Laboratory staff who fill tubes and plates with the same dose many times over need a hand-held repeat dispenser, a stepper pipette. It takes up liquid once into a disposable syringe and then gives one equal dose at each press of the thumb. One gloved hand must hold and work it for long runs. The user chooses among five doses, from one to five fiftieths of the syringe's volume. The first dose after filling may go to waste. A last dose that would come out short must not pass unnoticed, and filling must not be possible while the syringe is unsecured.

It must accept an existing family of syringes from 0.5 to 50 ml; the two largest may use a separate adapter. The 5 ml size ships with the dispenser. Only the syringe may touch the liquid, which is water-based or ethanol. Work is at a bench at 5 to 35 °C, and the dispenser is wiped with mild detergent, never autoclaved.

This is a mid-priced instrument. The maker is a moulder of small plastic parts with a modest metal shop. Its moulds have no lifters for inside undercuts, and assembly is by hand.

| Item | Target or limit |
|---|---|
| Volume | 10,000 a year |
| Mean dose error over one fill, 100 µl doses | at most 0.5 % |
| Smallest doses from one fill | at least 40 |
| Length with 5 ml syringe | at most 330 mm |
| Mass with empty 5 ml syringe | at most 130 g |
| Width across the grip | at most 30 mm |
| Thumb effort and travel per dose | at most 30 N, 10 mm |
| Effort to fill | at most 20 N |
| Hard push when dispensing or filling | 50 N, no damage |
| Syringe scale (given) | 50 mm long at full volume |
| Syringe flange (given) | 26 mm across, 4.5 mm thick |
| Piston head (given) | 7 mm across, three V grooves 1.6 mm apart, top 6.8 mm above the flange when empty |

**Design reasoning**

**One millimetre is the unit**

The scale is 50 mm long, so a fiftieth of any syringe is 1 mm of piston travel, and the five doses are 1 to 5 mm. For the 5 ml syringe I need 100 mm² of bore, which is 11.28 mm in diameter. Half a per cent of the smallest dose is only 0.005 mm of travel, and that decides the drive.

The obvious drive is a button with an adjustable stop, which pushes the piston by its own stroke. At the 1 mm setting the gap between two stops would have to be right to 0.005 mm, through a stack of mouldings. I choose a ratchet instead. A steel rack with 1 mm teeth carries the piston, and a pawl moves it by whole teeth. The mean dose then depends on the rack's length over many teeth: over 48 mm, half a per cent is 0.24 mm.

For a full dose the button always travels 8.5 mm, inside the 10 mm limit, and always ends on the same stop. To choose the dose I hide the pawl from the rack for the first part of the stroke. It slides down inside a cup, the dose cam, which has five windows, each 1 mm higher than the last. At setting 1 the pawl idles for about 7.5 mm and drives for 1 mm; at setting 5 it drives for 5 mm. It comes out about half a tooth early, so a small error in a window's height does not change the count of teeth. The windows are 5.8 mm wide for a 3 mm pawl, which leaves 1.4 mm a side for play in the selector.

The rack has 49 teeth. One press primes, which leaves 48 doses at setting 1. Fill travel is 49.5 mm; the last 0.5 mm keeps the piston off the barrel's floor.

**The short last dose**

With less than a dose left, the pawl comes out of its window and finds no rack. It swings about 7 degrees further, and two wings on its foot land on a ledge beside the window. The button stops before the rack moves. At 50 N the wings bear on about 1.25 mm² of acetal, or 40 MPa on average. The foot is tilted by then and lands on its edge first, so this is to be tested.

**Fitting it into a 30 mm grip**

The dial sits in the head, round the button's stem. Keyways in the dial turn the stem by its keys, the stem turns a 4.5 mm square shaft, and the shaft turns the cam, while the stem slides freely on it. The cam is 20.4 mm across. With a bore of 22 mm at its wide ends, and 2 mm walls there, the grip is 26 mm wide, or 26.8 mm over its ribs.

A body in two halves would be easy to mould, but its seam would run through the hand, the syringe's groove and the rack's guides. I make it in one piece of ABS with a long core from each end, meeting at an inner shelf. Each core needs draft, and 0.55 degrees over 96.5 mm moves a wall by 0.93 mm. A rack guided by such a wall would lean, so the lower rails have narrow lands without draft. The groove for the cap's four barbs is an inside undercut; with no lifters, it is milled after moulding.

**Holding the syringe**

The flange slides from the front into a groove 5 mm high, and a bowed strip spring presses it onto two ledges. For the piston head, a plain fork would need clearance to slide on. The priming press would take that up, but within it the returning pawl could lift the rack without the piston's drag to hold it. So the piston holder has two springy jaws, whose ribs wedge into the head's grooves when a lever is lowered. Until the lever is within about 5° of shut, its shoulders stand under two ribs in the body and block filling. Once the slider is up, the same ribs keep the lever shut.

**Forces on the thumb**

The return spring is 0.7 mm wire with ten turns, 7.6 mm in mean diameter, at about 0.48 N/mm. It is preloaded by 11 mm, so it gives 5.3 N at rest and 9.3 N at the end. The piston's lip has 0.16 mm of interference on the diameter, and I estimate 6.5 N of drag. A sprung plunger on the holder rubs on the body's back wall, so that the rack stays put while the pawl clicks back. The same plunger and spring serve as the dial's detent. There it gives about 7.9 N × 12.5 mm × tan 41° (a 35° flank and 6° for friction), or 85 N·mm.

**Materials and processes**

At 10,000 a year the plastic parts justify moulds. Body, cap, dial, slider, button rim and button top are ABS. Stem, holder and lever are nylon, which is tough enough for their snaps and bending limbs. Stop sleeve, pawl carrier, cam, slider block and plungers are acetal, because they slide or carry the drive. The pawl is metal injection moulded in 420 stainless and hardened; its foot and wings would be slow to mill. The rack is 420 bar, hardened, with its teeth ground straight across. The shaft is 303 square bar with turned ends. Leaf and flange springs come from a progressive die, the other springs are wound from stainless wire, and the volume chart is die-cut film. The barrel is polypropylene on a polished core without draft, and the piston is polyethylene, with no parting line across the lip.

I buy the five screws, the shaft's E-clip and the 2 mm pawl pin.

**Putting it together**

From above go the clipped shaft, the cam, the return spring and the carrier with its pawl; then the stop sleeve with two screws, the stem, the detent, the dial and the cap. The button rim snaps on, and its top is cemented in. From below goes the holder with rack, lever and brake plunger. The slider block is screwed to the rack through the front slot, and the slider snaps over it. The flange spring, the chart and the syringe come last.

**Against the brief**

- Dose error, 0.5 %: missed by the moulding tolerance alone. The bore may vary by 0.05 mm either way, which is 0.9 % of area. The rack's pitch may take 0.2 % of the limit, so I need the mean bore within 0.017 mm, and the core must be lapped to weighed samples and each lot released by weighing. To be tested.
- Smallest doses per fill, 40: met, 48 after priming.
- Length, 330 mm: met, 300 mm.
- Mass, 130 g: met by estimate, 115 g.
- Grip width, 30 mm: met, 26.8 mm over the ribs. The collar below the grip is 30.4 mm wide.
- Thumb travel, 10 mm: met, 8.5 mm.
- Thumb effort, 30 N: I expect 20 to 24 N; to be tested, since lip drag is an estimate.
- Filling effort, 20 N: I expect 11 to 16 N; to be tested for the same reason.
- 50 N push: the pawl reaches about 140 MPa, or 170 MPa at the program's 60 N. Hardened 420 yields at roughly 1,200 MPa, so it is safe. The cam's ledge, the slider's snap loops, the holder's jaws and the rack's screw are to be tested.
- Short dose: blocked by the geometry. At setting 1, though, the button then stops at about 8 mm instead of 8.5 mm. Users must try whether the thumb notices; if not, an end mark is needed.
- Unsecured syringe: filling is blocked while the lever stands about 5° or more from shut. Closer than that it passes the ribs, and the jaws' grip there is to be tested.
- Liquid touches only the syringe: met, barrel and piston. Wiping and 5 to 35 °C: to be tested.
- Syringe fit: flange and head sizes are met; 25 and 50 ml need an adapter, which isn't in the model yet. Only the 5 ml syringe is drawn, so the other sizes' fit and drag are to be checked on samples.
- Volume, 10,000 a year: the processes suit it; cost is not worked out.
- One gloved hand, long runs: not shown; comfort at 20 to 24 N a press and the wear of pawl and rack need an endurance trial.

Some weak spots stay open. A sideways knock on the nozzle can flatten the flange spring. Only 0.2 mm is free there, but the flange can tilt about the front ends of its ledges, some 15 mm from the spring's back, and that is about 1.4 mm at the nozzle's tip, 104 mm below. If knock tests show that the flange doesn't settle back, the spring must be stiffer. The piston's spike fills most of the nozzle, yet an estimated 85 µl of air stays in the syringe. Weighed doses must show its effect; if it is too large, the spike must fill more. Keys and sockets add up to about 7.5 degrees of play between dial and cam, which the wide windows absorb.

design.py (build123d, millimetres) builds the pieces and their assembly, and ends with product, the parts list, where each made piece names the folder of its shop programs. Its other words: bodies: what moves as one, the first standing still; joins: how the copies of a body hold; joints: a tree, each at 0 in the pose drawn; after: joints that move first; holds_by: the pair that keeps a setting, or hand, or load; stops: copies that meet at the end of a range; loops: pins that close a linkage; followers: pushed along until they touch; springs: their two ends; order: each copy with the way it comes from, and how far; show: about six seconds of the product at work; stands: false if it is held, hung or bolted down; comes_out: pulls right out; along: threaded on before the wire is fixed; pushed: stays until it is moved on; bends: pressed aside as the other moves; limbs: a latch, tab or flap that bends as part of its piece; yearly: how many are made in a year; spec: the ratings, loads, sizes and flows of such a product; tolerances: datums, sizes and fits that matter, by piece. Part 1 of 2:

FILE: design.py
from functools import cache
from math import acos, asin, atan2, cos, degrees, hypot, radians, sin, sqrt, tan

from build123d import *


FOOT = 100  # from the nozzle's tip to the body's foot; the pipette's heights count from that foot
DRAFT = 0.6
BORE_DRAFT = 0.55

# Dosing
SETTINGS, CLICK = 5, 72
PITCH, TEETH, STROKE = 1, 49, 8.5
RESERVE = 0.5  # the rack's travel left after the last dose
FILL = TEETH * PITCH + RESERVE

# Body. An outline is (back, back radius, front, half width, corner radius)
BACK_X, HALF, FRONT, WALL = -2.5, 13, 20, 2
GRIP = (BACK_X - HALF, HALF, FRONT, HALF, 3)
BORE = (BACK_X - HALF + WALL, HALF - WALL, FRONT - WALL, HALF - WALL, 1.5)
RIM = (-31, 18, 24.5, 24.5, 23.5)
NECK_Z, RIM_Z, RIM_TOP = 154, 166.3, 168.5
FLARE = [(NECK_Z, GRIP), (157.5, (-16.3, 13.3, 20, 13.6, 4)), (160.5, (-18.5, 14, 20.4, 15.3, 7)), (162.7, (-22, 15.2, 21.2, 18, 12)),
         (164, (-26, 16.4, 22.2, 21, 17.5)), (165, (-29.5, 17.3, 23.6, 23.4, 22)), (RIM_Z, RIM)]
CAP_Z, CAP_INSET, CATCH_INSET, CATCH_HEIGHT = 166.8, 1.95, 1, 1  # the cap's seat and the groove over it
BARB_INSET, BARB_HEIGHT, BARB_WIDTH = 1.45, 0.8, 8
FUNNEL = [(NECK_Z, BORE), (158, (-14.3, 11.3, 18.2, 11.8, 2.4)), (162, (-17, 12.2, 18.8, 13.8, 5.5)), (164.7, (-21, 13.8, 19.8, 16.8, 11)),
          (CAP_Z, (-26.5, 15, 21, 20.3, 17))]
RIBS, RIB_Z, RIB_PITCH, RIB_R, RIB_HEIGHT, RIB_END = 16, 57, 6.3, 3, 0.4, 1
COLLAR_HALF, COLLAR_TOP = 15.2, 14
MOUTH_X, MOUTH_Z, MOUTH_SLOPE = 10, 33, 29
SLOT_WIDTH, LEVER_SLOT_TOP, SLIDER_SLOT = 9.2, 74.5, (91, 156)
WINDOW_X, WINDOW_WIDTH, WINDOW_SILL, WINDOW_TOP = (1.5, -10), 5.4, 4.7, 10.1
LEDGE_Z, GROOVE_TOP, LEDGE_LEAD = 4, 9, 1
SHELF_Z, SHELF_TOP, SHELF_FILLET = 96.5, 98.7, 1.2
RAIL_Y, RAIL_THICK, RAIL_TOP = 5.4, 1.8, 116
LOCK_X, LOCK_Y, LOCK_THICK, LOCK_R, LOCK_PLAY = 8.1, 8.45, 2.6, 10.5, 0.35
BOSS_Y, BOSS_TOP, SCREW_D, PILOT_D = 13.4, 168.4, 2.2, 1.75
CHART_Z, CHART_HEIGHT, CHART_END, CHART_CORNER, CHART_THICK = 15, 35.5, 0.5, 1.5, 0.2

# Head
CAP_TOP, CAP_SLOPE, CAP_ROOF, THUMB_X = 177, 22, 1.5, 12.3
DIAL_Z, DIAL_TOP, DIAL_R, DIAL_SLOPE, DIAL_WALL, DIAL_FLUTES = 168, 175.2, 20, 24, 1.8, 40
HUB_R, THRUST_RING, KEY_WIDTHS, KEY_HEIGHT, KEY_REACH, SOCKET_DEPTH = 8.4, 0.3, (3, 4.5), 4, 1.3, 8
STEM_R, STEM_HOLE_R, SPIGOT_R, SPIGOT_FLAT, SPIGOT_HEIGHT = 6.6, 6.65, 5.5, 5, 6
FINGER_HALF, FINGER_Y, FINGER_BARB, FINGER_RAMP = 1.5, 5.25, 0.7, 0.35
BUTTON_Z, BUTTON_R, BUTTON_HEIGHT, BUTTON_BORE_R, BUTTON_FLUTES, TOP_R, TOP_HEIGHT = 189.5, 10.25, 8, 8.4, 36, 9.6, 2.5
STEP_Z, SEAT_Z, PLATE_R, PLATE_THICK, SLEEVE_R = 165.5, 156.3, 16.2, 1.8, 10.1
PLUNGER_R, PLUNGER_LENGTH, CROWN_HALF, CROWN_RISE = 1.7, 5.5, 0.75, 0.03
PLUNGER_SPRING = dict(wire=0.45, outer=3, active_coils=10, free_length=11.7, fitted_length=8.7)
DETENT_X, DIMPLE_R, DIMPLE_SLOPE = 12.5, 1.65, 35

# Drive
SQUARE, KEY_CORNER, JOURNAL_R, SHAFT_Z, SHAFT_LENGTH = 4.5, 1.4, 2.1, 95, 52
CLIP_GROOVE_D, CLIP_THICK, CLIP_GROOVE_WIDTH = 3.2, 0.6, 0.65
CAM_R, CAM_BORE_R, CAM_WINDOW, CAM_HUB_TOP, CAM_LEAD, CAM_LEDGE_R, CAM_LEDGE, CAM_CHAMFER = 10.2, 9.2, 5.8, 103.5, 1.95, 8.4, 0.15, 1
PAWL_X, PAWL_WIDTH, PAWL_EYE_R, PIN_D, PIN_LENGTH, PIN_HOLE_D = 6.8, 3, 2.1, 2, 10, 1.98
PAWL_TIP, PAWL_KNEE, PAWL_HEEL, PAWL_TAIL = (4.35, -12.3), (0.8, -9.85), (-0.45, -11.65), (2.4, 3.8)
WING_HALF, WING_HEIGHT, WING_PLAY, CHEEK_Y, CHEEK_GAP, CHEEK_THICK = 3.8, 1.6, 0.55, 1, 5.2, 2.3
WIRE, COIL_R, COIL_PITCH, COIL_TURNS, LEG_LENGTH, LEG_ANGLES = 0.3, 1.3, 0.35, 4, 11, (35, 100.9)
CARRIER, CARRIER_ROOF, CARRIER_DROP, CARRIER_HEIGHT, CARRIER_HUB, CARRIER_FLAT = (-13, 10.5, 10.1, 10.5, 2.5), 2, 4.2, 8.7, 7, 0.4
SKIRT_WALL, SKIRT_END, SKIRT_FILLET, CHEEK_FILLET = 1.5, 4, 0.75, 0.6
RETURN_SPRING = dict(wire=0.7, outer=8.3, active_coils=10, free_length=35, fitted_length=24)
NEST_PLAY, NEST_HEIGHT, NEST_LEAD, NEST_RIB = 0.1, 1.1, 0.7, (2.1, 1.2)
RACK_X, RACK_WIDTH, RACK_THICK, RACK_Z, RACK_LENGTH = 10.7, 12, 3, 30, 73
TOP_TOOTH_Z, TOOTH_DEPTH, TOOTH_ANGLE, RACK_SCREW_Z, RACK_HOLE_D = 102, 0.5, 60, 33.2, 2.4

# Slider, holder and clamp
SLIDER_Z, SLIDER_HEIGHT, SLIDER_WIDTH, SLIDER_THICK, SLIDER_REACH = 82, 23.5, 14.5, 4.5, 10.7
SLIDER_HOLLOW, LOOP_THICK, EYE_LENGTH, HOOK_X, HOOK_WIDTH, HOOK_HEIGHT = 2.5, 1.2, 1.9, 2, 4.5, 0.55
SNAP_ROOM, GATE_ROOM = 0.25, 0.6  # behind the block's hooks, and over its gate
BLOCK_WIDTH, BLOCK_HEIGHT, BLOCK_FLOOR, BLOCK_SCREW_D, BLOCK_SCREW_Y = 8.6, 8.4, 2.6, 2, 2.3
SYRINGE_X, PIVOT_Z, STUD_R = 2.5, 30.5, 1.8
HOLDER_HALF, HOLDER_BACK, HOLDER_UNDER, SHOULDER, SHOE_HALF, DRAG_END = 6, 6.5, -2.8, 5.3, 10, 14.6  # about the pivot
JAW_Y, JAW_ROOT_Y, JAW_HALF, JAW_KNEE, JAW_END = 4.5, 4, 4.5, -14.5, -21
JAW_SHUT, JAW_BITE, JAW_PRELOAD = 3.2, 0.6, 0.1  # degrees; the ribs' depth in the grooves; what the fork springs open
LEVER_RAISED, LEVER_SWING, FORK_HALF, FORK_FRONT, FORK_BOTTOM, NECK_TOP, NECK_HALF, HANDLE_HALF = 27, 60, 8.4, 6.9, -19, -10.5, 3.9, 6
LUG_Y, LUG_HEIGHT = 5, 3.7
DOT_R, DOT_HEIGHT, DOT_PITCH = 0.8, 0.25, 2.2
STRIP, STRIP_BEND_R, BAND_BEND_R = 0.3, 1.2, 1.8
LEAF_WIDTH, LEAF_PATH = 5, [(0, 3), (0, -6.2), (-5.6, -15.9), (-10.2, -18.3)]  # about the rack's screw
BAND_HALF, BAND_WIDTH, BAND_BACK, BAND_CORNER, BAND_BOW = 12, 3.2, 2.4, 1, 0.55
TAB_WIDTH, TAB_PATH = 4.8, [(10.5, -BAND_BOW), (13.35, -BAND_BOW), (13.7, -4)]
BAND_PATH = [(-8.1, 0), (-3.7, -BAND_BOW), (2.7, -BAND_BOW), (7.1, 0)]  # about the syringe's axis

# Syringe, from the nozzle's tip; flange and piston head are the syringe maker's own sizes
SYRINGE_BORE_R, BARREL_R, NOZZLE_LENGTH, NOZZLE_R, NOZZLE_WALL = 5.64, 7.25, 40, (1.5, 3.25), 0.8
FLANGE_R, FLANGE_THICK, SYRINGE_WALL = 13, 4.5, 1.3
FLOOR_Z, FLOOR_CONE, SPIKE_END, SPIKE_GAP = 42, 1.1, 3, 0.15
TICKS, TICK_PITCH, TICK_X, TICK_LENGTH, TICK_WIDTH, TICK_DEPTH = 6, 10, -2.4, 4.8, 0.5, 0.2
HEAD_R, HEAD_TOP, HEAD_GROOVES, GROOVE_DEPTH, LIP_SQUEEZE = 3.5, 15.3, (10.6, 12.2, 13.8), 1, 0.08
GROOVE_HALF, GROOVE_FLANK = 0.7, 30
SEAL_BAND = [-0.05, 0.05]  # on the diameters of bore and lip, as moulded


def lean(length, angle=DRAFT):
    return length * tan(radians(angle))


def polar(r, angle):
    return Vector(r * cos(radians(angle)), r * sin(radians(angle)))


PLATE_TOP = BOSS_TOP + PLATE_THICK
DIAL_CEILING = DIAL_TOP - DIAL_WALL
PLUNGER_BORE_R = PLUNGER_R + 0.1
DETENT_Z = DIAL_CEILING + lean(DIMPLE_R - CROWN_HALF, DIMPLE_SLOPE) + CROWN_RISE - PLUNGER_LENGTH
DETENT_SEAT = DETENT_Z - PLUNGER_SPRING["fitted_length"]
DRAG_X = BORE[0] + lean(RACK_SCREW_Z, BORE_DRAFT) + PLUNGER_LENGTH
DRAG_SEAT = DRAG_X + PLUNGER_SPRING["fitted_length"]
STROKE_END = TOP_TOOTH_Z + RESERVE  # of the pawl's tip
PAWL_Z = STROKE_END - PAWL_TIP[1] + STROKE
PAWL_SWING = degrees(atan2(PAWL_TIP[0], -PAWL_TIP[1]) - asin((sqrt(CAM_BORE_R**2 - PAWL_WIDTH**2 / 4) - 0.02 - PAWL_X) / hypot(*PAWL_TIP)))
CARRIER_TOP = PAWL_Z + CARRIER_DROP + CARRIER_ROOF
CAM_TOP = CARRIER_TOP - CARRIER_HEIGHT - STROKE
STEM_Z = CARRIER_TOP + CARRIER_HUB
NEST_R = RETURN_SPRING["outer"] / 2 + NEST_PLAY
JOURNAL_LENGTH = SHELF_TOP - SHAFT_Z + CLIP_THICK - CLIP_GROOVE_WIDTH
RACK_FRONT = RACK_X + RACK_THICK
RAIL_X = RACK_FRONT + 0.05
SLIDER_X = FRONT + 0.1
EYE_X = RACK_FRONT + HOOK_X - SNAP_ROOM - SLIDER_X
BLOCK_Z = SLIDER_SLOT[0] + LOOP_THICK + BLOCK_HEIGHT / 2
JAW_HINGE_Y, JAW_ROOT_Z = (JAW_ROOT_Y + HOLDER_HALF) / 2, PIVOT_Z + HOLDER_UNDER - 0.2
FLANGE_Z = FOOT + LEDGE_Z
THROAT_R = NOZZLE_R[1] - SYRINGE_WALL
UP = (Align.CENTER, Align.CENTER, Align.MIN)


def outline(sizes, z=0, inset=0):
    """A round back, two straight flanks, two corners and a flat front."""
    back, back_r, front, half, corner = sizes
    rear, fore = Vector(back + back_r, 0), Vector(front - corner, half - corner)
    flank = degrees(atan2(fore.Y, fore.X - rear.X) + acos((back_r - corner) / (fore - rear).length))
    a, b = rear + polar(back_r - inset, flank), rear + polar(back_r - inset, 180)
    c, d, e = (fore + polar(corner - inset, angle) for angle in (flank, flank / 2, 0))
    f, g, h, i = (Vector(p.X, -p.Y) for p in (e, d, c, a))
    edges = [Edge.make_line(f, e), Edge.make_three_point_arc(e, d, c), Edge.make_line(c, a),
             Edge.make_three_point_arc(a, b, i), Edge.make_line(i, h), Edge.make_three_point_arc(h, g, f)]
    return Face(Wire(edges)).moved(Pos(0, 0, z))


def drafted(sketch, ahead, behind=0, angle=DRAFT):
    """A sketch on a parting plane, drawn out from it one or both ways, with draft."""
    solids = []
    for face in sketch.faces():
        for way, depth in ((face.normal_at(), ahead), (-face.normal_at(), behind)):
            if depth:
                prism = Solid.extrude(face, way * depth)
                sides = [f for f in prism.faces() if abs(f.normal_at().dot(way)) < 0.5]
                solids.append(prism.draft(sides, Plane(face.center(), z_dir=way), angle))
    return solids


def keyed_square(size):
    """The shaft's section; its one cut corner keeps dial and dose cam in phase."""
    h = size / 2
    return Face(Wire.make_polygon([(-h, -h), (h, -h), (h, h - KEY_CORNER), (h - KEY_CORNER, h), (-h, h)]))


def strip_section(path, radius=STRIP_BEND_R):
    """The edge of a spring strip that is bent along a path."""
    with BuildLine(mode=Mode.PRIVATE) as middle:
        FilletPolyline(*path, radius=radius + STRIP / 2)
    sides = [middle.wire().offset_2d(STRIP / 2, side=side, closed=False) for side in (Side.LEFT, Side.RIGHT)]
    ends = [Edge.make_line(*(side.vertices().sort_by_distance(end)[0] for side in sides)) for end in (path[0], path[-1])]
    return Face(Wire([*sides[0].edges(), *sides[1].edges(), *ends]))


@cache
def mouth():
    """The front is cut away below the slots, for the syringe and the lever."""
    with BuildPart() as cut:
        with BuildSketch(Plane.XZ):
            Polygon((MOUTH_X, -1), (MOUTH_X + 15, -1), (MOUTH_X + 15, MOUTH_Z + lean(15, MOUTH_SLOPE)), (MOUTH_X, MOUTH_Z), align=None)
        extrude(amount=20, both=True)
    return cut.part


@cache
def grip_rib():
    """One rib round the back; only its crest stands above the wall."""
    r = HALF + RIB_HEIGHT - RIB_R
    with BuildPart() as rib:
        with BuildSketch(Plane.YZ.offset(BACK_X)):
            with Locations((r, 0)):
                Circle(RIB_R)
        revolve(axis=Axis((BACK_X, 0, 0), (0, 0, 1)), revolution_arc=180)
        for y in (r, -r):
            with BuildSketch(Plane.XZ.offset(-y)):
                with BuildLine():
                    Polyline((RIB_END, RIB_R), (BACK_X, RIB_R), (BACK_X, 0), (RIB_END + RIB_R, 0))
                    RadiusArc((RIB_END, RIB_R), (RIB_END + RIB_R, 0), RIB_R)
                make_face()
            revolve(axis=Axis((0, y, 0), (1, 0, 0)))
    return rib.part


@cache
def body_skin():
    with BuildPart() as skin:
        extrude(outline((BACK_X - COLLAR_HALF, COLLAR_HALF, FRONT, COLLAR_HALF, 3)), COLLAR_TOP)
        chamfer(skin.edges().group_by(Axis.Z)[-1], COLLAR_HALF - HALF)
        extrude(outline((BACK_X - COLLAR_HALF, COLLAR_HALF, MOUTH_X, COLLAR_HALF, 1.2)), COLLAR_TOP, mode=Mode.INTERSECT)
        fillet(skin.edges().group_by(Axis.Z)[0], 1)
        extrude(outline(GRIP, WINDOW_TOP + 1), NECK_Z - WINDOW_TOP - 1)
        add(mouth(), mode=Mode.SUBTRACT)
        loft([outline(sizes, z) for z, sizes in FLARE])
        extrude(outline(RIM, RIM_Z), RIM_TOP - RIM_Z)
        fillet(skin.edges().group_by(Axis.Z)[-1], 0.8)
        with Locations([(0, 0, RIB_Z + k * RIB_PITCH) for k in range(RIBS)]):
            add(grip_rib())
    return skin.part


@cache
def upper_rails():
    with BuildPart() as ribs:
        with BuildSketch(Plane.XY.offset(SHELF_TOP)):
            with Locations((RAIL_X, RAIL_Y), (RAIL_X, -RAIL_Y)):
                Rectangle(6, RAIL_THICK, align=(Align.MIN, Align.CENTER))
        extrude(amount=RAIL_TOP - SHELF_TOP, taper=BORE_DRAFT)
    return ribs.part


@cache
def lower_ribs():
    """On each side, a lock rib that only a shut lever passes, and a rail whose narrow land has no draft, so that the rack runs straight."""
    taper = lean(SHELF_Z, BORE_DRAFT)
    with BuildPart() as ribs:
        for x, y, length, width, recedes in ((LOCK_X, LOCK_Y, LOCK_THICK, HALF - LOCK_Y, taper), (RAIL_X, RAIL_Y - RAIL_THICK / 2, 7, RAIL_THICK, 0)):
            for z, corner, less in ((SHELF_Z, (x, y), 0), (0, (x + recedes, y + taper), 2 * taper)):
                with BuildSketch(Plane.XY.offset(z)):
                    with Locations(corner):
                        Rectangle(length - less, width - less, align=Align.MIN)
            loft(ruled=True)
        with BuildSketch(Plane.XZ):
            with Locations((LOCK_X, 0)):
                Rectangle(3 * LOCK_THICK, PIVOT_Z, align=(Align.CENTER, Align.MIN))
            with Locations((SYRINGE_X, PIVOT_Z)):
                Circle(LOCK_R, mode=Mode.SUBTRACT)
        extrude(amount=-2 * HALF, mode=Mode.SUBTRACT)
        add(mouth(), mode=Mode.SUBTRACT)
        mirror(about=Plane.XZ)
    return ribs.part


def grip_bore(start, shelf):
    """It narrows toward the shelf, and its back and flanks are rounded into it."""
    reach = max(shelf - start, 0), max(start - shelf, 0)
    with BuildPart() as bore:
        add(drafted(outline((*BORE[:2], 2 * FRONT, BORE[3], 3), start), *reach, BORE_DRAFT))
        fillet(bore.edges().filter_by_position(Axis.Z, shelf - 0.1, shelf + 0.1), SHELF_FILLET)
        add(drafted(outline(BORE, start), *reach, BORE_DRAFT), mode=Mode.INTERSECT)
    return bore.part


@cache
def upper_room():
    """From the shelf to the cap's seat, with the shelf's openings."""
    with BuildPart() as room:
        add(grip_bore(NECK_Z, SHELF_TOP))
        loft([outline(sizes, z) for z, sizes in FUNNEL])
        extrude(outline(RIM, CAP_Z, CAP_INSET - 0.12), RIM_TOP - CAP_Z)
        add(upper_rails(), mode=Mode.SUBTRACT)
        with Locations((0, BOSS_Y, BOSS_TOP), (0, -BOSS_Y, BOSS_TOP)):
            Cone(SCREW_D + lean(14), SCREW_D, 14, align=(Align.CENTER, Align.CENTER, Align.MAX), mode=Mode.SUBTRACT)
            Cone(PILOT_D / 2 - lean(6.8), PILOT_D / 2, 6.8, align=(Align.CENTER, Align.CENTER, Align.MAX))
        with BuildSketch(Plane.XY.offset(SHELF_Z)):
            Circle(JOURNAL_R + 0.1)
            with Locations((RACK_X - 0.6, 0)):  # clear of the teeth
                Rectangle(RACK_THICK + 0.65, RACK_WIDTH + 0.3, align=(Align.MIN, Align.CENTER))
                Rectangle(7.05, 2 * RAIL_Y - RAIL_THICK, align=(Align.MIN, Align.CENTER))
        extrude(amount=SHELF_TOP - SHELF_Z)
    return room.part


@cache
def lower_room():
    with BuildPart() as room:
        add(grip_bore(0, SHELF_Z))
        add(lower_ribs(), mode=Mode.SUBTRACT)
    return room.part


@cache
def front_openings():
    """The slots for slider and lever, and the groove that takes the syringe's flange."""
    with BuildPart() as cuts:
        for low, high in (SLIDER_SLOT, (MOUTH_Z, LEVER_SLOT_TOP)):
            with BuildSketch(Plane.XY.offset(low)):
                with Locations((FRONT - 4, 0)):
                    Trapezoid(SLOT_WIDTH + 0.5, 6, 87.5, rotation=90, align=(Align.CENTER, Align.MAX))
            extrude(amount=high - low)
        with BuildSketch(Plane.XY.offset(LEDGE_Z)):
            with Locations((SYRINGE_X + 0.2, 0)):
                Circle(FLANGE_R + 0.2)
                Trapezoid(2 * (FLANGE_R + 0.2 + lean(10, 5)), 10, 85, rotation=90, align=(Align.CENTER, Align.MAX))
        extrude(amount=GROOVE_TOP - LEDGE_Z)
        with BuildSketch(Plane.XZ):  # lead-in to the ledges
            with Locations((MOUTH_X, LEDGE_Z)):
                Polygon((-LEDGE_LEAD, 0), (1, -LEDGE_LEAD - 1), (1, 0), align=None)
        extrude(amount=FLANGE_R + 0.5, both=True)
        with BuildSketch(Plane.YZ.offset(SYRINGE_X)):  # room for the back of the flange spring
            with Locations((0, GROOVE_TOP)):
                Rectangle(2 * BAND_HALF + 0.4, 1.2, align=(Align.CENTER, Align.MAX))
        extrude(amount=BAND_PATH[0][0] - 0.4)
    return cuts.part


@cache
def collar_windows():
    with BuildPart() as cuts:
        for side in (1, -1):
            for x, depth in zip(WINDOW_X, (6, 13)):
                with BuildSketch(Plane((x, side * (COLLAR_HALF + 0.5), (WINDOW_SILL + WINDOW_TOP) / 2), x_dir=(1, 0, 0), z_dir=(0, -side, 0))):
                    Rectangle(WINDOW_WIDTH, WINDOW_TOP - WINDOW_SILL)
                extrude(amount=depth, taper=1)
    return cuts.part


def make_body():
    with BuildPart() as body:
        add(body_skin())
        for room in (upper_room(), lower_room(), front_openings(), collar_windows()):
            add(room, mode=Mode.SUBTRACT)
        extrude(outline(RIM, CAP_Z, CATCH_INSET) - outline(RIM, CAP_Z, CAP_INSET), CATCH_HEIGHT, mode=Mode.SUBTRACT)  # groove for the cap's barbs
    return body.part


def make_chart():
    with BuildPart() as chart:
        with BuildSketch():
            SlotOverall(4 * HALF, 2 * (HALF + CHART_THICK), align=(Align.MIN, Align.CENTER))
            with Locations((CHART_THICK, 0)):
                SlotOverall(4 * HALF, 2 * HALF, align=(Align.MIN, Align.CENTER), mode=Mode.SUBTRACT)
        extrude(amount=CHART_HEIGHT)
        with BuildSketch(Plane.XZ):
            with Locations((CHART_END - GRIP[0] + CHART_THICK, 0)):
                RectangleRounded(2 * HALF, CHART_HEIGHT, CHART_CORNER, align=(Align.MAX, Align.MIN))
        extrude(amount=2 * HALF, both=True, mode=Mode.INTERSECT)
    return chart.part


@cache
def cap_room():
    with BuildPart() as room:
        extrude(outline(RIM, 0, CAP_INSET + 1.2), CAP_TOP - CAP_ROOF - CAP_Z, taper=CAP_SLOPE)
        fillet(room.edges().group_by(Axis.Z)[-1], 1.2)
    return room.part


def make_cap():
    skirt, top = RIM_TOP - CAP_Z, CAP_TOP - CAP_Z
    with BuildPart() as cap:
        extrude(outline(RIM, BARB_HEIGHT, BARB_INSET), -BARB_HEIGHT, taper=30)  # four barbs
        with BuildSketch():
            with PolarLocations(0, 4):
                Rectangle(-RIM[0], BARB_WIDTH, align=(Align.MIN, Align.CENTER))
        extrude(amount=skirt, mode=Mode.INTERSECT)
        extrude(outline(RIM, 0, CAP_INSET), skirt)
        extrude(outline(RIM, skirt, CAP_INSET), top - skirt, taper=CAP_SLOPE)
        fillet(cap.edges().group_by(Axis.Z)[-1], 3.2)
        with BuildSketch(Plane.XZ):  # thumb opening
            with Locations((THUMB_X, skirt + 0.1)):
                Polygon((0.6, 0), (15, 0), (15, 10), (0, 10), align=None)
        extrude(amount=25, both=True, mode=Mode.SUBTRACT)
        fillet([e for e in cap.edges(Select.NEW) if e.center().Z > skirt + 1], 0.6)
        add(cap_room(), mode=Mode.SUBTRACT)
        with BuildSketch(Plane.XY.offset(top)) as holes:
            with Locations((-12, 0)):  # number window
                Trapezoid(11, 5.5, 70, rotation=-90)
            fillet(holes.vertices(), 0.8)
            Circle(STEM_HOLE_R + 0.15)
        extrude(amount=-CAP_ROOF, mode=Mode.SUBTRACT)
    return cap.part


def make_dial():
    top, ceiling, end = DIAL_TOP - DIAL_Z, DIAL_CEILING - DIAL_Z, SEAT_Z + 0.2 - DIAL_Z
    inside, edge = DIAL_R - DIAL_WALL, top - 0.6
    ring = top + THRUST_RING  # greased; it bears on the cap and keeps the ticks clear
    with BuildPart() as dial:
        with BuildSketch(Plane.XZ):
            Polygon((STEM_HOLE_R, ring), (STEM_HOLE_R + lean(ring - end), end), (HUB_R - lean(ceiling - end), end), (HUB_R, ceiling),
                    (inside - lean(ceiling, DIAL_SLOPE), ceiling), (inside, 0), (DIAL_R, 0), (DIAL_R - lean(edge, DIAL_SLOPE), edge), (15, top),
                    (HUB_R, top), (HUB_R - THRUST_RING, ring), align=None)
        revolve()
        with PolarLocations(DIAL_R + 0.4, DIAL_FLUTES, start_angle=180 / DIAL_FLUTES):
            with Locations(Rot(0, -DIAL_SLOPE, 0)):
                Cylinder(0.95, 20, mode=Mode.SUBTRACT)
        for side, width in zip((1, -1), KEY_WIDTHS):  # keyways; their upper ends keep the stem in
            with BuildSketch(Plane.XY.offset(end)):
                with Locations((side * HUB_R, 0)):
                    Rectangle(5, width + 0.4)
            extrude(amount=STEP_Z - SEAT_Z + KEY_HEIGHT, taper=DRAFT, mode=Mode.SUBTRACT)
        with Locations((0, 0, ceiling)):  # detent dimples, greased
            with PolarLocations(DETENT_X, SETTINGS):
                Cone(DIMPLE_R, 0.5, lean(DIMPLE_R - 0.5, DIMPLE_SLOPE), align=UP, mode=Mode.SUBTRACT)
        with BuildSketch(Plane.XY.offset(top)):  # one to five ticks stand for the setting's number in the cap's window
            for n in range(SETTINGS):
                with PolarLocations(12, 1, start_angle=180 - n * CLICK):
                    with GridLocations(0, 1.5, 1, n + 1):
                        Rectangle(3.5, 0.7)
        extrude(amount=-0.3, mode=Mode.SUBTRACT)
    return dial.part


def make_stop_sleeve():
    """Carries the dial and its detent, and ends the carrier's return."""
    stop, end, seat = SEAT_Z - BOSS_TOP, CARRIER_TOP - BOSS_TOP, DETENT_SEAT - BOSS_TOP
    bore, pocket_top = HUB_R + 0.1, DIAL_CEILING - 0.35 - BOSS_TOP
    with BuildPart() as sleeve:
        with BuildSketch(Plane.XZ):
            Polygon((bore, PLATE_THICK), (bore - lean(PLATE_THICK - stop), stop), (5.25, stop), (5.25, stop - 2), (8, stop - 2), (8 + lean(stop - end), end),
                    (SLEEVE_R - lean(-end), end), (SLEEVE_R, 0), (PLATE_R, 0), (PLATE_R - 0.3, PLATE_THICK), align=None)
        revolve()
        with BuildSketch(mode=Mode.PRIVATE) as pocket:
            with Locations((DETENT_X, 0)):
                Circle(PLUNGER_BORE_R + 1.25)
        add(drafted(pocket.sketch, pocket_top, 1.4 - seat, 1.5))
        with Locations((DETENT_X, 0, seat)):
            Cone(PLUNGER_BORE_R - 0.04, PLUNGER_BORE_R + 0.08, pocket_top - seat, align=UP, mode=Mode.SUBTRACT)
        with Locations((0, BOSS_Y), (0, -BOSS_Y)):
            Cylinder(1.25, PLATE_THICK, align=UP, mode=Mode.SUBTRACT)
    return sleeve.part


def make_button_stem():
    collar, neck = STEP_Z - STEM_Z, BUTTON_Z - STEM_Z
    top, socket = neck + SPIGOT_HEIGHT, SOCKET_DEPTH
    with BuildPart() as stem:
        with BuildSketch(Plane.XZ):
            Polygon((0, 0), (5 - lean(collar), 0), (5, collar), (STEM_R, collar), (STEM_R - lean(neck - collar), neck), (SPIGOT_R, neck),
                    (SPIGOT_R - lean(SPIGOT_HEIGHT), top), (3.3 + lean(top - socket), top), (3.3, socket), (0, socket), align=None)
        revolve()
        extrude(keyed_square(SQUARE + 0.3), socket, taper=DRAFT, mode=Mode.SUBTRACT)
        for side, width in zip((1, -1), KEY_WIDTHS):  # keys into the dial
            with BuildSketch(Plane.XY.offset(collar)):
                with Locations((side * STEM_R, 0)):
                    Rectangle(2 * KEY_REACH, width)
            extrude(amount=KEY_HEIGHT, taper=DRAFT)
        with BuildSketch(Plane.XY.offset(neck)):  # a flat, and room for the fingers
            Rectangle(2 * FINGER_HALF + 2, 14)
            with Locations((SPIGOT_FLAT + 1, 0)):
                Rectangle(2, 8)
        extrude(amount=SPIGOT_HEIGHT, taper=-DRAFT, mode=Mode.SUBTRACT)
        with BuildSketch(Plane.YZ):  # two fingers snap over the rim's hub; a firm pull takes the button off for service
            catch, barb = top + FINGER_RAMP, FINGER_Y + FINGER_BARB
            Polygon((4.2, neck), (FINGER_Y, neck), (FINGER_Y, top), (barb, catch), (barb - 0.02, catch + 0.3), (FINGER_Y - 0.1, catch + 1.5), (4.3, catch + 1.5), align=None)
            mirror(about=Plane.YZ)
        extrude(amount=FINGER_HALF, both=True)
    return stem.part


def make_button_rim():
    waist, slope = BUTTON_HEIGHT / 2, 6
    with BuildPart() as rim:
        with BuildSketch(Plane.XZ) as section:
            Polygon((0, 0), (8.7, 0), (BUTTON_R, waist), (BUTTON_R - lean(waist, slope), BUTTON_HEIGHT), (BUTTON_BORE_R, BUTTON_HEIGHT),
                    (BUTTON_BORE_R, BUTTON_HEIGHT - 2.8), (8.2, 2), (7, 2), (6.7, SPIGOT_HEIGHT), (0, SPIGOT_HEIGHT), align=None)
            fillet(section.vertices().group_by(Axis.Y)[0].sort_by(Axis.X)[-1], 1.2)
        revolve()
        with BuildSketch():
            Circle(SPIGOT_R + 0.1)
            with Locations((SPIGOT_FLAT + 1.1, 0)):
                Rectangle(2, 8, mode=Mode.SUBTRACT)
        extrude(amount=SPIGOT_HEIGHT, taper=DRAFT, mode=Mode.SUBTRACT)
        with PolarLocations(BUTTON_R + 0.05, BUTTON_FLUTES, start_angle=180 / BUTTON_FLUTES):
            with Locations(Location((0, 0, waist + 0.4), (0, -slope, 0))):
                Cylinder(0.5, waist, align=UP, mode=Mode.SUBTRACT)
    return rim.part


def make_button_top():
    plug = BUTTON_BORE_R - 0.03
    with BuildPart() as top:
        with BuildSketch(Plane.XZ):
            with BuildLine():
                Polyline((0, TOP_HEIGHT), (0, 0.8), (7, 0.4), (7.2, -2.5), (plug - 0.3, -2.5), (plug, -2), (plug, 0), (TOP_R, 0))
                crown = TangentArc((0, TOP_HEIGHT), (7.5, 2.1), tangent=(1, 0))
                TangentArc(crown @ 1, (TOP_R, 0), tangent=crown % 1)
            make_face()
        revolve()
    return top.part


@cache
def carrier_room():
    with BuildPart() as room:
        add(drafted(outline(CARRIER, -CARRIER_HEIGHT, SKIRT_WALL), CARRIER_HEIGHT - CARRIER_ROOF))
        fillet(room.edges().group_by(Axis.Z)[-1], SKIRT_FILLET)
        with BuildSketch(Plane.XY.offset(-CARRIER_HEIGHT)):
            with Locations((SKIRT_END, 0)):
                Rectangle(8, 24, align=(Align.MIN, Align.CENTER))
        front = extrude(amount=CARRIER_HEIGHT - CARRIER_ROOF, taper=3, mode=Mode.PRIVATE)
        add(front.fillet(SKIRT_FILLET, front.edges().group_by(Axis.Z)[-1]))
        with Locations((0, 0, -CARRIER_ROOF)):
            Cone(3.45, 3.35, CARRIER_ROOF + CARRIER_HUB, align=UP)
    return room.part


def make_pawl_carrier():
    """A D-shaped slide that can't turn in the bore, with two cheeks for the pawl."""
    with BuildPart() as carrier:
        add(drafted(outline(CARRIER, -CARRIER_HEIGHT), CARRIER_HEIGHT))
        front = split(bisect_by=Plane.YZ.offset(SKIRT_END + 1.5), mode=Mode.PRIVATE)  # the roof's front corners stay square, as guides
        fillet(carrier.edges().group_by(Axis.Z)[-1], SKIRT_FILLET + SKIRT_WALL)
        add(front)
        Cone(4.9, 4.8, CARRIER_HUB, align=UP)
        add(carrier_room(), mode=Mode.SUBTRACT)
        with BuildSketch(Plane.XY.offset(-CARRIER_HEIGHT)):  # a flat keeps the gate's scar off the bore
            with Locations((CARRIER[0], 0)):
                Rectangle(2 * CARRIER_FLAT, 10)
        extrude(amount=CARRIER_HEIGHT, taper=-DRAFT, mode=Mode.SUBTRACT)
        with BuildSketch(Plane((PAWL_X, CHEEK_Y, -CARRIER_ROOF), x_dir=(1, 0, 0), z_dir=(0, 0, -1))):
            with GridLocations(0, CHEEK_GAP + CHEEK_THICK, 1, 2):
                Rectangle(5, CHEEK_THICK)
        extrude(amount=CARRIER_HEIGHT - CARRIER_ROOF, taper=DRAFT)
        roots = carrier.edges(Select.LAST).group_by(Axis.Z)[-1]  # rounded, but for the sides that pawl and spring lie against
        fillet([e for e in roots if abs(e.center().Y - CHEEK_Y) > CHEEK_GAP / 2 + 0.1], CHEEK_FILLET)
        with Locations(Location((PAWL_X, CHEEK_Y, PAWL_Z - CARRIER_TOP), (90, 0, 0))):
            Cylinder(PIN_HOLE_D / 2, 12, mode=Mode.SUBTRACT)
        with Locations((NEST_R + 1, 0, -CARRIER_ROOF)):  # a peg keeps the return spring's upper end off the pawl
            Cone(0.6, 1.05, NEST_HEIGHT, align=(Align.CENTER, Align.CENTER, Align.MAX))
    return carrier.part


def make_pawl():
    """Drawn as it stands in a tooth; the cam's edge folds it in by the sloped back of its foot, and its tail ends its swing."""
    (x, z), (heel_x, heel_z) = PAWL_TIP, PAWL_HEEL
    with BuildPart() as pawl:
        with BuildSketch(Plane.XZ) as side:
            Polygon(PAWL_TIP, (x - 0.25, z + 0.4), PAWL_KNEE, (1.8, -2), PAWL_TAIL, (1.2, PAWL_TAIL[1]), (-2.2, 0.6), (heel_x - 0.1, heel_z), align=None)
            fillet(side.vertices().sort_by_distance(PAWL_KNEE)[0], 0.5)
            Circle(PAWL_EYE_R)
            Circle(PIN_D / 2 + 0.06, mode=Mode.SUBTRACT)
        extrude(amount=PAWL_WIDTH / 2, both=True)
        # With less than a dose left it swings on over the rack's end, and two wings land on the cam's ledge and block the button
        with BuildSketch(Plane.XY.offset(heel_z)):
            with Locations((heel_x, 0)):
                Rectangle(PAWL_X, 2 * WING_HALF, align=(Align.MIN, Align.CENTER))
            with Locations((-PAWL_X, 0)):
                Circle(CAM_LEDGE_R - WING_PLAY, mode=Mode.INTERSECT)
        extrude(amount=WING_HEIGHT)
    return pawl.part


def pawl_spring_legs():
    """Root and tip of the leg on the carrier, then of the leg on the pawl, in the spring's plane."""
    upper, lower = LEG_ANGLES[0], LEG_ANGLES[1] + PAWL_SWING
    first = polar(COIL_R, 90 - upper)
    last = polar(COIL_R, 90 - lower) + Vector(0, 0, COIL_PITCH * (COIL_TURNS + (lower - upper) / 360))
    reach = (CARRIER_DROP - first.Y - WIRE / 2 * cos(radians(upper))) / sin(radians(upper))
    return (first, first - polar(reach, -upper)), (last, last + polar(LEG_LENGTH, -lower))


def make_pawl_spring():
    legs = pawl_spring_legs()
    with BuildPart() as spring:
        with BuildSketch(Plane.XY.offset(-WIRE / 2 - 0.01)):
            Circle(COIL_R + WIRE / 2 + 0.01)
            Circle(COIL_R - WIRE / 2 - 0.01, mode=Mode.SUBTRACT)
        extrude(amount=legs[1][0].Z + WIRE + 0.02)
        for root, tip in legs:
            with BuildSketch(Plane(root, z_dir=tip - root)):
                Circle(WIRE / 2)
            extrude(amount=(tip - root).length)
    return spring.part


@cache
def cam_windows():
    """Each is one tooth higher than the last, so the pawl comes out one tooth earlier; its lintel is bevelled toward the rack."""
    with BuildPart() as cuts:
        for n in range(SETTINGS):
            lintel, inner, bevel = STROKE_END + (n + 1) * PITCH + CAM_LEAD - SHELF_TOP, CAM_LEDGE_R - 1.2, CAM_R - 0.4
            with BuildSketch(Plane.XZ.rotated((0, 0, -n * CLICK))):
                Polygon((inner, 0), (bevel + 2, 0), (bevel + 2, lintel + 2), (bevel + 1, lintel + 2), (bevel, lintel), (inner + lean(lintel, 3), lintel), align=None)
            prism = extrude(amount=CAM_WINDOW, both=True, mode=Mode.PRIVATE)
            with BuildSketch(Plane.YZ.rotated((0, 0, -n * CLICK))):
                Trapezoid(CAM_WINDOW + 2 * lean(lintel - CAM_LEAD, 3), lintel + 2, 87, align=(Align.CENTER, Align.MIN))
            add(prism & extrude(amount=2 * CAM_R, mode=Mode.PRIVATE))
    return cuts.part


def make_dose_cam():
    top, hub, floor = CAM_TOP - SHELF_TOP, CAM_HUB_TOP - SHELF_TOP, 2.2
    foot = CAM_R - lean(top - CAM_CHAMFER)  # chamfered clear of the shelf's fillet
    with BuildPart() as cam:  # the carrier lands on its rim, which keeps the stroke's end in step with the windows
        with BuildSketch(Plane.XZ):
            Polygon((0, 0.8), (3.8, 0.8), (3.8, 0), (foot - CAM_CHAMFER, 0), (foot, CAM_CHAMFER), (CAM_R, top), (CAM_BORE_R + 0.3, top),
                    (CAM_BORE_R, top - 0.6), (CAM_BORE_R - lean(top - floor), floor), (4.5, floor), (4.3, hub), (0, hub), align=None)
        revolve()
        with BuildSketch(Plane.XY.offset(floor)):  # ribs with a lead-in centre the return spring, clear of the pawl's heel
            with PolarLocations(NEST_R, SETTINGS, start_angle=CLICK / 2):
                SlotOverall(*NEST_RIB)
        extrude(amount=hub + NEST_HEIGHT - floor, taper=DRAFT)
        with BuildSketch(Plane.XZ):
            with Locations((0, hub)):
                Polygon((0, 0), (NEST_R, 0), (NEST_R + lean(0.4), 0.4), (NEST_R + NEST_LEAD, NEST_HEIGHT), (0, NEST_HEIGHT), align=None)
        revolve(mode=Mode.SUBTRACT)
        for n in range(SETTINGS):  # a ledge beside each window, for the pawl's wings
            ledge = STROKE_END + (n + 1) * PITCH + CAM_LEDGE - SHELF_TOP
            with BuildSketch(Plane.XZ.rotated((0, 0, -(n + 0.5) * CLICK))):
                Polygon((CAM_LEDGE_R - lean(ledge - 1), 1), (CAM_R - 0.5, 1), (CAM_R - 0.5, ledge), (CAM_LEDGE_R, ledge), align=None)
            revolve(revolution_arc=CLICK)
        add(cam_windows(), mode=Mode.SUBTRACT)
        extrude(keyed_square(SQUARE + 0.2), hub, taper=DRAFT, mode=Mode.SUBTRACT)
    return cam.part


def make_square_shaft():
    with BuildPart() as shaft:
        extrude(keyed_square(SQUARE), SHAFT_LENGTH)
        with BuildSketch(Plane.XZ):
            low, high, root = JOURNAL_LENGTH, JOURNAL_LENGTH + CLIP_GROOVE_WIDTH, CLIP_GROOVE_D / 2  # groove for a DIN 6799 clip
            Polygon((0, 0), (JOURNAL_R - 0.3, 0), (JOURNAL_R, 0.3), (JOURNAL_R, low), (root, low), (root, high), (SQUARE, high),
                    (SQUARE, SHAFT_LENGTH - 2.5), (2, SHAFT_LENGTH), (0, SHAFT_LENGTH), align=None)
        revolve(mode=Mode.INTERSECT)
    return shaft.part


def make_rack():
    top = TOP_TOOTH_Z - RACK_Z
    with BuildPart() as rack:  # its top tooth is a square step at its end
        Box(RACK_THICK, RACK_WIDTH, RACK_LENGTH, align=(Align.MIN, Align.CENTER, Align.MIN))
        with BuildSketch(Plane.XZ):
            with Locations((0, top)):
                Rectangle(TOOTH_DEPTH, PITCH, align=Align.MIN)
            with Locations([(0, top - k * PITCH) for k in range(1, TEETH)]):
                Polygon((0, 0), (TOOTH_DEPTH, 0), (0, lean(TOOTH_DEPTH, TOOTH_ANGLE)), align=None)
        extrude(amount=RACK_WIDTH, both=True, mode=Mode.SUBTRACT)
        with BuildSketch(Plane.YZ):
            with Locations((0, RACK_SCREW_Z - RACK_Z)):
                Circle(RACK_HOLE_D / 2)
            with Locations([(y, BLOCK_Z - RACK_Z) for y in (BLOCK_SCREW_Y, -BLOCK_SCREW_Y)]):  # M2, beside the pawl's track
                Circle(BLOCK_SCREW_D / 2)
        extrude(amount=RACK_THICK, mode=Mode.SUBTRACT)
    return rack.part


def make_slider_block():
    """Screwed to the rack through the body's slot; the slider snaps over its two hooks and hides the screws."""
    front, half = SLIDER_X + SLIDER_HOLLOW - RACK_FRONT, BLOCK_HEIGHT / 2
    with BuildPart() as block:
        with BuildSketch(Plane.YZ.offset(HOOK_X), mode=Mode.PRIVATE) as section:
            RectangleRounded(BLOCK_WIDTH, BLOCK_HEIGHT, 0.4)
        add(drafted(section.sketch, front - HOOK_X, HOOK_X))
        with BuildSketch(Plane.XZ):
            Polygon((HOOK_X, half - 0.5), (HOOK_X + 2.5, half - 0.5), (HOOK_X + 0.3, half + HOOK_HEIGHT), (HOOK_X, half + HOOK_HEIGHT), align=None)
            mirror(about=Plane.XZ)
        extrude(amount=HOOK_WIDTH / 2, both=True)
        with BuildSketch(Plane.XZ) as channel:
            Polygon((BLOCK_FLOOR, 1.7 - half), (front, 1.5 - half), (front, half - 1.5), (BLOCK_FLOOR, half - 1.7), align=None)
            fillet(channel.vertices().group_by(Axis.X)[0], 0.4)
        extrude(amount=BLOCK_WIDTH, both=True, mode=Mode.SUBTRACT)
        with BuildSketch(Plane.YZ):
            with Locations((BLOCK_SCREW_Y, 0), (-BLOCK_SCREW_Y, 0)):
                Circle(BLOCK_SCREW_D / 2 + 0.15)
        extrude(amount=BLOCK_FLOOR, mode=Mode.SUBTRACT)
    return block.part


def make_slider():
    top, back, middle = SLIDER_HEIGHT, RACK_FRONT - SLIDER_X, BLOCK_Z - SLIDER_Z
    with BuildPart() as slider:
        with BuildSketch(Plane.YZ, mode=Mode.PRIVATE) as front:
            Rectangle(SLIDER_WIDTH, top, align=(Align.CENTER, Align.MIN))
            fillet(front.vertices().group_by(Axis.Y)[0], 3)
            fillet(front.vertices().group_by(Axis.Y)[-1], 1.3)
        add(drafted(front.sketch, SLIDER_REACH, 0, 1))
        with BuildSketch(Plane.XZ) as side:  # the hollow for the thumb
            Polygon((2.5, -1), (SLIDER_THICK, 2), (SLIDER_THICK, top - 6.5), (SLIDER_REACH, top - 3), (SLIDER_REACH - 0.3, top + 1), (15, top + 1), (15, -1), align=None)
            for corner, radius in (((SLIDER_THICK, 2), 4), ((SLIDER_THICK, top - 6.5), 5), ((SLIDER_REACH, top - 3), 1.8)):
                fillet(side.vertices().sort_by_distance(corner)[0], radius)
        extrude(amount=SLIDER_WIDTH, both=True, mode=Mode.SUBTRACT)
        fillet([e for e in slider.edges() if e.bounding_box().min.X > 2 and (abs(e.center().Y) > 1 or not 0.3 < e.center().Z < top - 0.3)], 1)
        with Locations((SLIDER_THICK + DOT_HEIGHT - DOT_R, 0, 8.7)):
            with Locations([(0, 3.5 * j, DOT_PITCH * (k - 2.5)) for j in (-1, 0, 1) for k in range(6)]):
                Sphere(DOT_R, rotation=(0, 0, 180))
        for z, height, depth in ((top / 2, top - 3.4, SLIDER_HOLLOW), (top - 2.6, 1.8, 6.5)):  # cored from behind
            with BuildSketch(Plane.YZ):
                with Locations((0, z)):
                    Rectangle(SLIDER_WIDTH - 3.6, height)
            extrude(amount=depth, taper=1, mode=Mode.SUBTRACT)
        with BuildSketch(Plane.YZ.offset(SLIDER_HOLLOW)):  # a pocket takes the scar of the block's gate, either way up
            with Locations((0, middle)):
                RectangleRounded(3, BLOCK_HEIGHT - 0.2, 0.6)
        extrude(amount=GATE_ROOM, taper=5, mode=Mode.SUBTRACT)
        with BuildSketch(Plane.YZ.offset(SLIDER_HOLLOW), mode=Mode.PRIVATE) as loops:  # over the block; the lower lands on the slot's end
            with Locations((0, middle)):
                with GridLocations(0, BLOCK_HEIGHT + LOOP_THICK, 1, 2):
                    Rectangle(BLOCK_WIDTH, LOOP_THICK + 0.06)
        add(drafted(loops.sketch, 0, SLIDER_HOLLOW - back - 0.3))
        with Locations((EYE_X, 0, middle)):  # their eyes
            Box(EYE_LENGTH, HOOK_WIDTH + 0.3, BLOCK_HEIGHT + 4 * LOOP_THICK, align=(Align.MIN, Align.CENTER, Align.CENTER), mode=Mode.SUBTRACT)
    return slider.part

def make_piston_holder():
    front, screw = RACK_X - SYRINGE_X, RACK_SCREW_Z - PIVOT_Z
    with BuildPart() as holder:
        with BuildSketch(Plane.YZ, mode=Mode.PRIVATE) as block:
            Polygon((0, HOLDER_UNDER), (HOLDER_HALF, HOLDER_UNDER), (HOLDER_HALF, SHOULDER), (LOCK_Y - 0.3, SHOULDER), (LOCK_Y - 0.3, SHOULDER + 2),
                    (0, SHOULDER + 2), align=None)
            mirror(about=Plane.YZ)
        add(drafted(block.sketch, front, HOLDER_BACK))
        with BuildSketch(Plane.YZ, mode=Mode.PRIVATE) as shoes:  # they run in the bore, and meet the shelf when the syringe is full
            with Locations((SHOE_HALF, SHOULDER)):
                Rectangle(2.2, SHELF_Z - FILL - PIVOT_Z - SHOULDER, align=(Align.MAX, Align.MIN))
            chamfer(shoes.vertices().group_by(Axis.Y)[-1].sort_by(Axis.X)[-1], SHELF_FILLET)
            mirror(about=Plane.YZ)
        add(drafted(shoes.sketch, LOCK_X - SYRINGE_X - 0.3, HOLDER_BACK))
        with BuildSketch(Plane.YZ, mode=Mode.PRIVATE) as jaws:  # their ribs wedge between both flanks of the grooves in the piston's head
            crest, seat = GROOVE_HALF - lean(JAW_BITE, GROOVE_FLANK), HEAD_R - JAW_BITE - JAW_PRELOAD
            root, hinge = crest + lean(0.7, GROOVE_FLANK), Vector(JAW_HINGE_Y, JAW_ROOT_Z - PIVOT_Z)
            ribs = [hinge + (Vector(seat + out, z - PIVOT_Z + up) - hinge).rotate(Axis.Z, JAW_SHUT)
                    for z in HEAD_GROOVES for out, up in ((0.7, -root), (0, -crest), (0, crest), (0.7, root))]
            Polygon((JAW_ROOT_Y, HOLDER_UNDER + 1), (JAW_Y, JAW_KNEE), (JAW_Y, JAW_END), (HOLDER_HALF, JAW_END), (HOLDER_HALF, HOLDER_UNDER + 1), align=None)
            Polygon(*ribs[::-1], (JAW_Y + 1, ribs[0].Y), (JAW_Y + 1, ribs[-1].Y), align=None)
            mirror(about=Plane.YZ)
        add(drafted(jaws.sketch, JAW_HALF, JAW_HALF))
        with BuildSketch(Plane.XY.offset(JAW_END)):  # a ramp and a crest for the lever's lugs
            Polygon((0, HOLDER_HALF), (JAW_HALF, 5.55), (JAW_HALF, 7), (-JAW_HALF, 7), (-JAW_HALF, 5.65), (-1, 5.73), align=None)
            mirror(about=Plane.XZ)
        extrude(amount=HOLDER_UNDER - JAW_END, mode=Mode.SUBTRACT)
        with BuildSketch(Plane.YZ.offset(front)):  # the rack stands on two ledges, between two lips
            with Locations((LEAF_WIDTH / 2 + 0.2, HOLDER_UNDER + 0.1)):
                Rectangle(3.1, RACK_Z - PIVOT_Z - HOLDER_UNDER - 0.1, align=Align.MIN)
            with Locations((RACK_WIDTH / 2 + 0.05, SHOULDER + 0.1)):
                Rectangle(1.9, 1.8, align=Align.MIN)
            mirror(about=Plane.YZ)
        extrude(amount=RACK_THICK - 0.6)
        for x, way, depth in ((front, -1, front - 0.8), (-HOLDER_BACK, 1, HOLDER_BACK - 0.8)):
            with BuildSketch(Plane((x, 0, 0), x_dir=(0, way, 0), z_dir=(way, 0, 0))):
                Polygon((0, -1.2), (1.6, -1.2), (2.7, -0.4), (4.3, -0.4), (4.3, 5.5), (2.8, 5.5), (2.8, 1.2), (1.2, -0.1), (0, -0.1), align=None)
                mirror(about=Plane.YZ)
            extrude(amount=depth, taper=DRAFT, mode=Mode.SUBTRACT)
        with Locations((front, 0, 1.5)):  # seat of the leaf spring
            Box(2 * STRIP, LEAF_WIDTH + 0.2, 9, mode=Mode.SUBTRACT)
        with Locations(Location((-HOLDER_BACK, 0, screw), (0, -90, 0))):  # bore of the drag plunger
            Cone(PLUNGER_BORE_R + 1.05, PLUNGER_BORE_R + 0.95, DRAG_END - HOLDER_BACK, align=UP)
        with Locations(Location((DRAG_SEAT - SYRINGE_X, 0, screw), (0, -90, 0))):
            Cone(PLUNGER_BORE_R - 0.04, PLUNGER_BORE_R + 0.08, DRAG_END + DRAG_SEAT - SYRINGE_X, align=UP, mode=Mode.SUBTRACT)
            Cylinder(PILOT_D / 2, 30, mode=Mode.SUBTRACT)
        for side in (90, -90):  # pivot studs
            with Locations(Rot(side, 0, 0) * Pos(0, 0, HOLDER_HALF - 0.5)):
                Cylinder(STUD_R, 2, align=UP)
        chamfer([e for e in holder.edges().filter_by(GeomType.CIRCLE) if abs(e.center().Y) > HOLDER_HALF + 1.4], 0.4)
    return holder.part


@cache
def fork_room():
    """Between the lever's cheeks, down to the neck and behind the cross bar; the raised lever rests on the ramps of two lugs."""
    inner, top = HOLDER_HALF + 0.3, 5
    with BuildPart() as room:
        for front, floor in ((JAW_HALF + lean(top - FORK_BOTTOM), FORK_BOTTOM), (FORK_FRONT + 1, NECK_TOP)):
            with BuildSketch(Plane.XY.offset(top), mode=Mode.PRIVATE) as plan:
                Polygon((-6, -inner), (front, -inner), (front, inner), (-6, inner), align=None)
            add(drafted(plan.sketch, 0, top - floor))
        with BuildSketch(Plane.XY.offset(FORK_BOTTOM)):
            Polygon((-3.6, LUG_Y + 0.45), (-0.9, LUG_Y), (-0.4, LUG_Y), (2, inner + 0.5), (-3.6, inner + 0.5), align=None)
            mirror(about=Plane.XZ)
            with Locations((HEAD_R + 0.2, 0)):  # a pad in front of the piston's head shuts the syringe in
                Rectangle(2, 3.6, align=(Align.MIN, Align.CENTER))
        extrude(amount=LUG_HEIGHT, taper=JAW_SHUT, mode=Mode.SUBTRACT)
        with BuildSketch(Plane.YZ):  # ramps spread the cheeks over the studs
            Polygon((0, top), (0, 2.2), (inner - 0.1, 2.2), (inner + 1.6, top), align=None)
            mirror(about=Plane.YZ)
        extrude(amount=4, both=True)
    return room.part


@cache
def neck_pocket():
    with BuildPart() as pocket:
        with BuildSketch(Plane.XY.offset(FORK_BOTTOM - 4), mode=Mode.PRIVATE) as plan:
            with Locations((FORK_FRONT - 0.2, 0)):
                Rectangle(12.3, 2 * NECK_HALF - 3.4, align=(Align.MIN, Align.CENTER))
        add(drafted(plan.sketch, NECK_TOP - FORK_BOTTOM + 1.8, 0, 1))
        fillet(pocket.edges().group_by(Axis.Z)[-1].sort_by(Axis.X)[-1], 3.5)
    return pocket.part


def make_clamp_lever():
    """Drawn shut, about its pivot."""
    elbow, dip, tip = (19.5, NECK_TOP), (24.3, -24), (33, -30.8)
    with BuildPart() as lever:
        with BuildSketch(Plane.XZ, mode=Mode.PRIVATE) as handle:
            Polygon((FORK_FRONT - 1, NECK_TOP), (FORK_FRONT - 1, FORK_BOTTOM), (17, FORK_BOTTOM), (18.6, -21), (18.2, -22.4), (19.8, -22.6), (30.8, -35), tip, dip, elbow, align=None)
            for corner, radius in ((elbow, 5.5), (dip, 16), (tip, 1.6), ((30.8, -35), 1.2)):
                fillet(handle.vertices().sort_by_distance(corner)[0], radius)
        add(drafted(handle.sketch, HANDLE_HALF + 1, HANDLE_HALF + 1))
        with BuildSketch() as plan:
            Polygon((0, 0), (tip[0], 0), (tip[0], HANDLE_HALF), (28, HANDLE_HALF), (19, NECK_HALF), (0, NECK_HALF), align=None)
            fillet(plan.vertices().sort_by_distance((tip[0], HANDLE_HALF))[0], 3)
            mirror(about=Plane.XZ)
        extrude(amount=-40, mode=Mode.INTERSECT)
        pad = handle.sketch.wire()
        for k in range(6):  # grip dots
            spot = pad.closest_points(Vector(22, 0, -17) + Vector(0.55, 0, -0.83) * (k * DOT_PITCH))[0]
            with Locations([spot + Vector(-0.85, 0, -0.55) * (DOT_R - DOT_HEIGHT) + Vector(0, y, 0) for y in (-2.4, 0, 2.4)]):
                Sphere(DOT_R, rotation=(90, 0, 180))
        with BuildSketch(Plane.XZ, mode=Mode.PRIVATE) as fork:
            with BuildLine():
                Polyline((-4, 0), (-4, FORK_BOTTOM), (FORK_FRONT, FORK_BOTTOM), (FORK_FRONT, -2.2), (4, 0))
                ThreePointArc((4, 0), (0, 4), (-4, 0))
            make_face()
        add(drafted(fork.sketch, FORK_HALF, FORK_HALF))
        with BuildSketch(Plane.XZ):  # a shoulder on each cheek stands under the lock rib's end until the lever is shut
            Circle(LOCK_R + LOCK_PLAY + 2)
            Circle(LOCK_R + LOCK_PLAY, mode=Mode.SUBTRACT)
            with Locations((LOCK_X - SYRINGE_X, 0)):
                Rectangle(9.5, -FORK_BOTTOM, align=Align.MAX, mode=Mode.INTERSECT)
        extrude(amount=SHOE_HALF - 0.15, both=True)
        add(fork_room(), mode=Mode.SUBTRACT)
        add(neck_pocket(), mode=Mode.SUBTRACT)
        Cylinder(STUD_R + 0.1, 2 * FORK_HALF, rotation=(90, 0, 0), mode=Mode.SUBTRACT)
    return lever.part


def make_piston_leaf():
    with BuildPart() as leaf:  # steadies the piston's head until the jaws close
        with BuildSketch(Plane.XZ):
            add(strip_section(LEAF_PATH))
        extrude(amount=LEAF_WIDTH / 2, both=True)
        Cylinder(RACK_HOLE_D / 2, 2, rotation=(0, 90, 0), mode=Mode.SUBTRACT)
    return leaf.part


def make_flange_spring():
    """A U whose bowed arms press the middle of the flange onto its ledges and, at a knock, roll onto the groove's roof; its tabs stand in the front windows."""
    back = BAND_PATH[0][0]
    with BuildPart() as spring:
        with BuildSketch(Plane.XZ):
            add(strip_section(BAND_PATH, BAND_BEND_R))
        extrude(amount=BAND_HALF, both=True)
        with BuildSketch():
            for x, half, mode in ((back, BAND_HALF, Mode.ADD), (back + BAND_BACK, BAND_HALF - BAND_WIDTH, Mode.SUBTRACT)):
                with Locations((x, 0)):
                    RectangleRounded(2 * BAND_HALF, 2 * half, BAND_CORNER, align=(Align.MIN, Align.CENTER), mode=mode)
        extrude(amount=3, both=True, mode=Mode.INTERSECT)
        for side in (1, -1):
            with BuildSketch(Plane.YZ.offset(WINDOW_X[0] - SYRINGE_X)):
                add(strip_section([(side * y, z) for y, z in TAB_PATH]))
            extrude(amount=TAB_WIDTH / 2, both=True, dir=(1, 0, 0))
    return spring.part
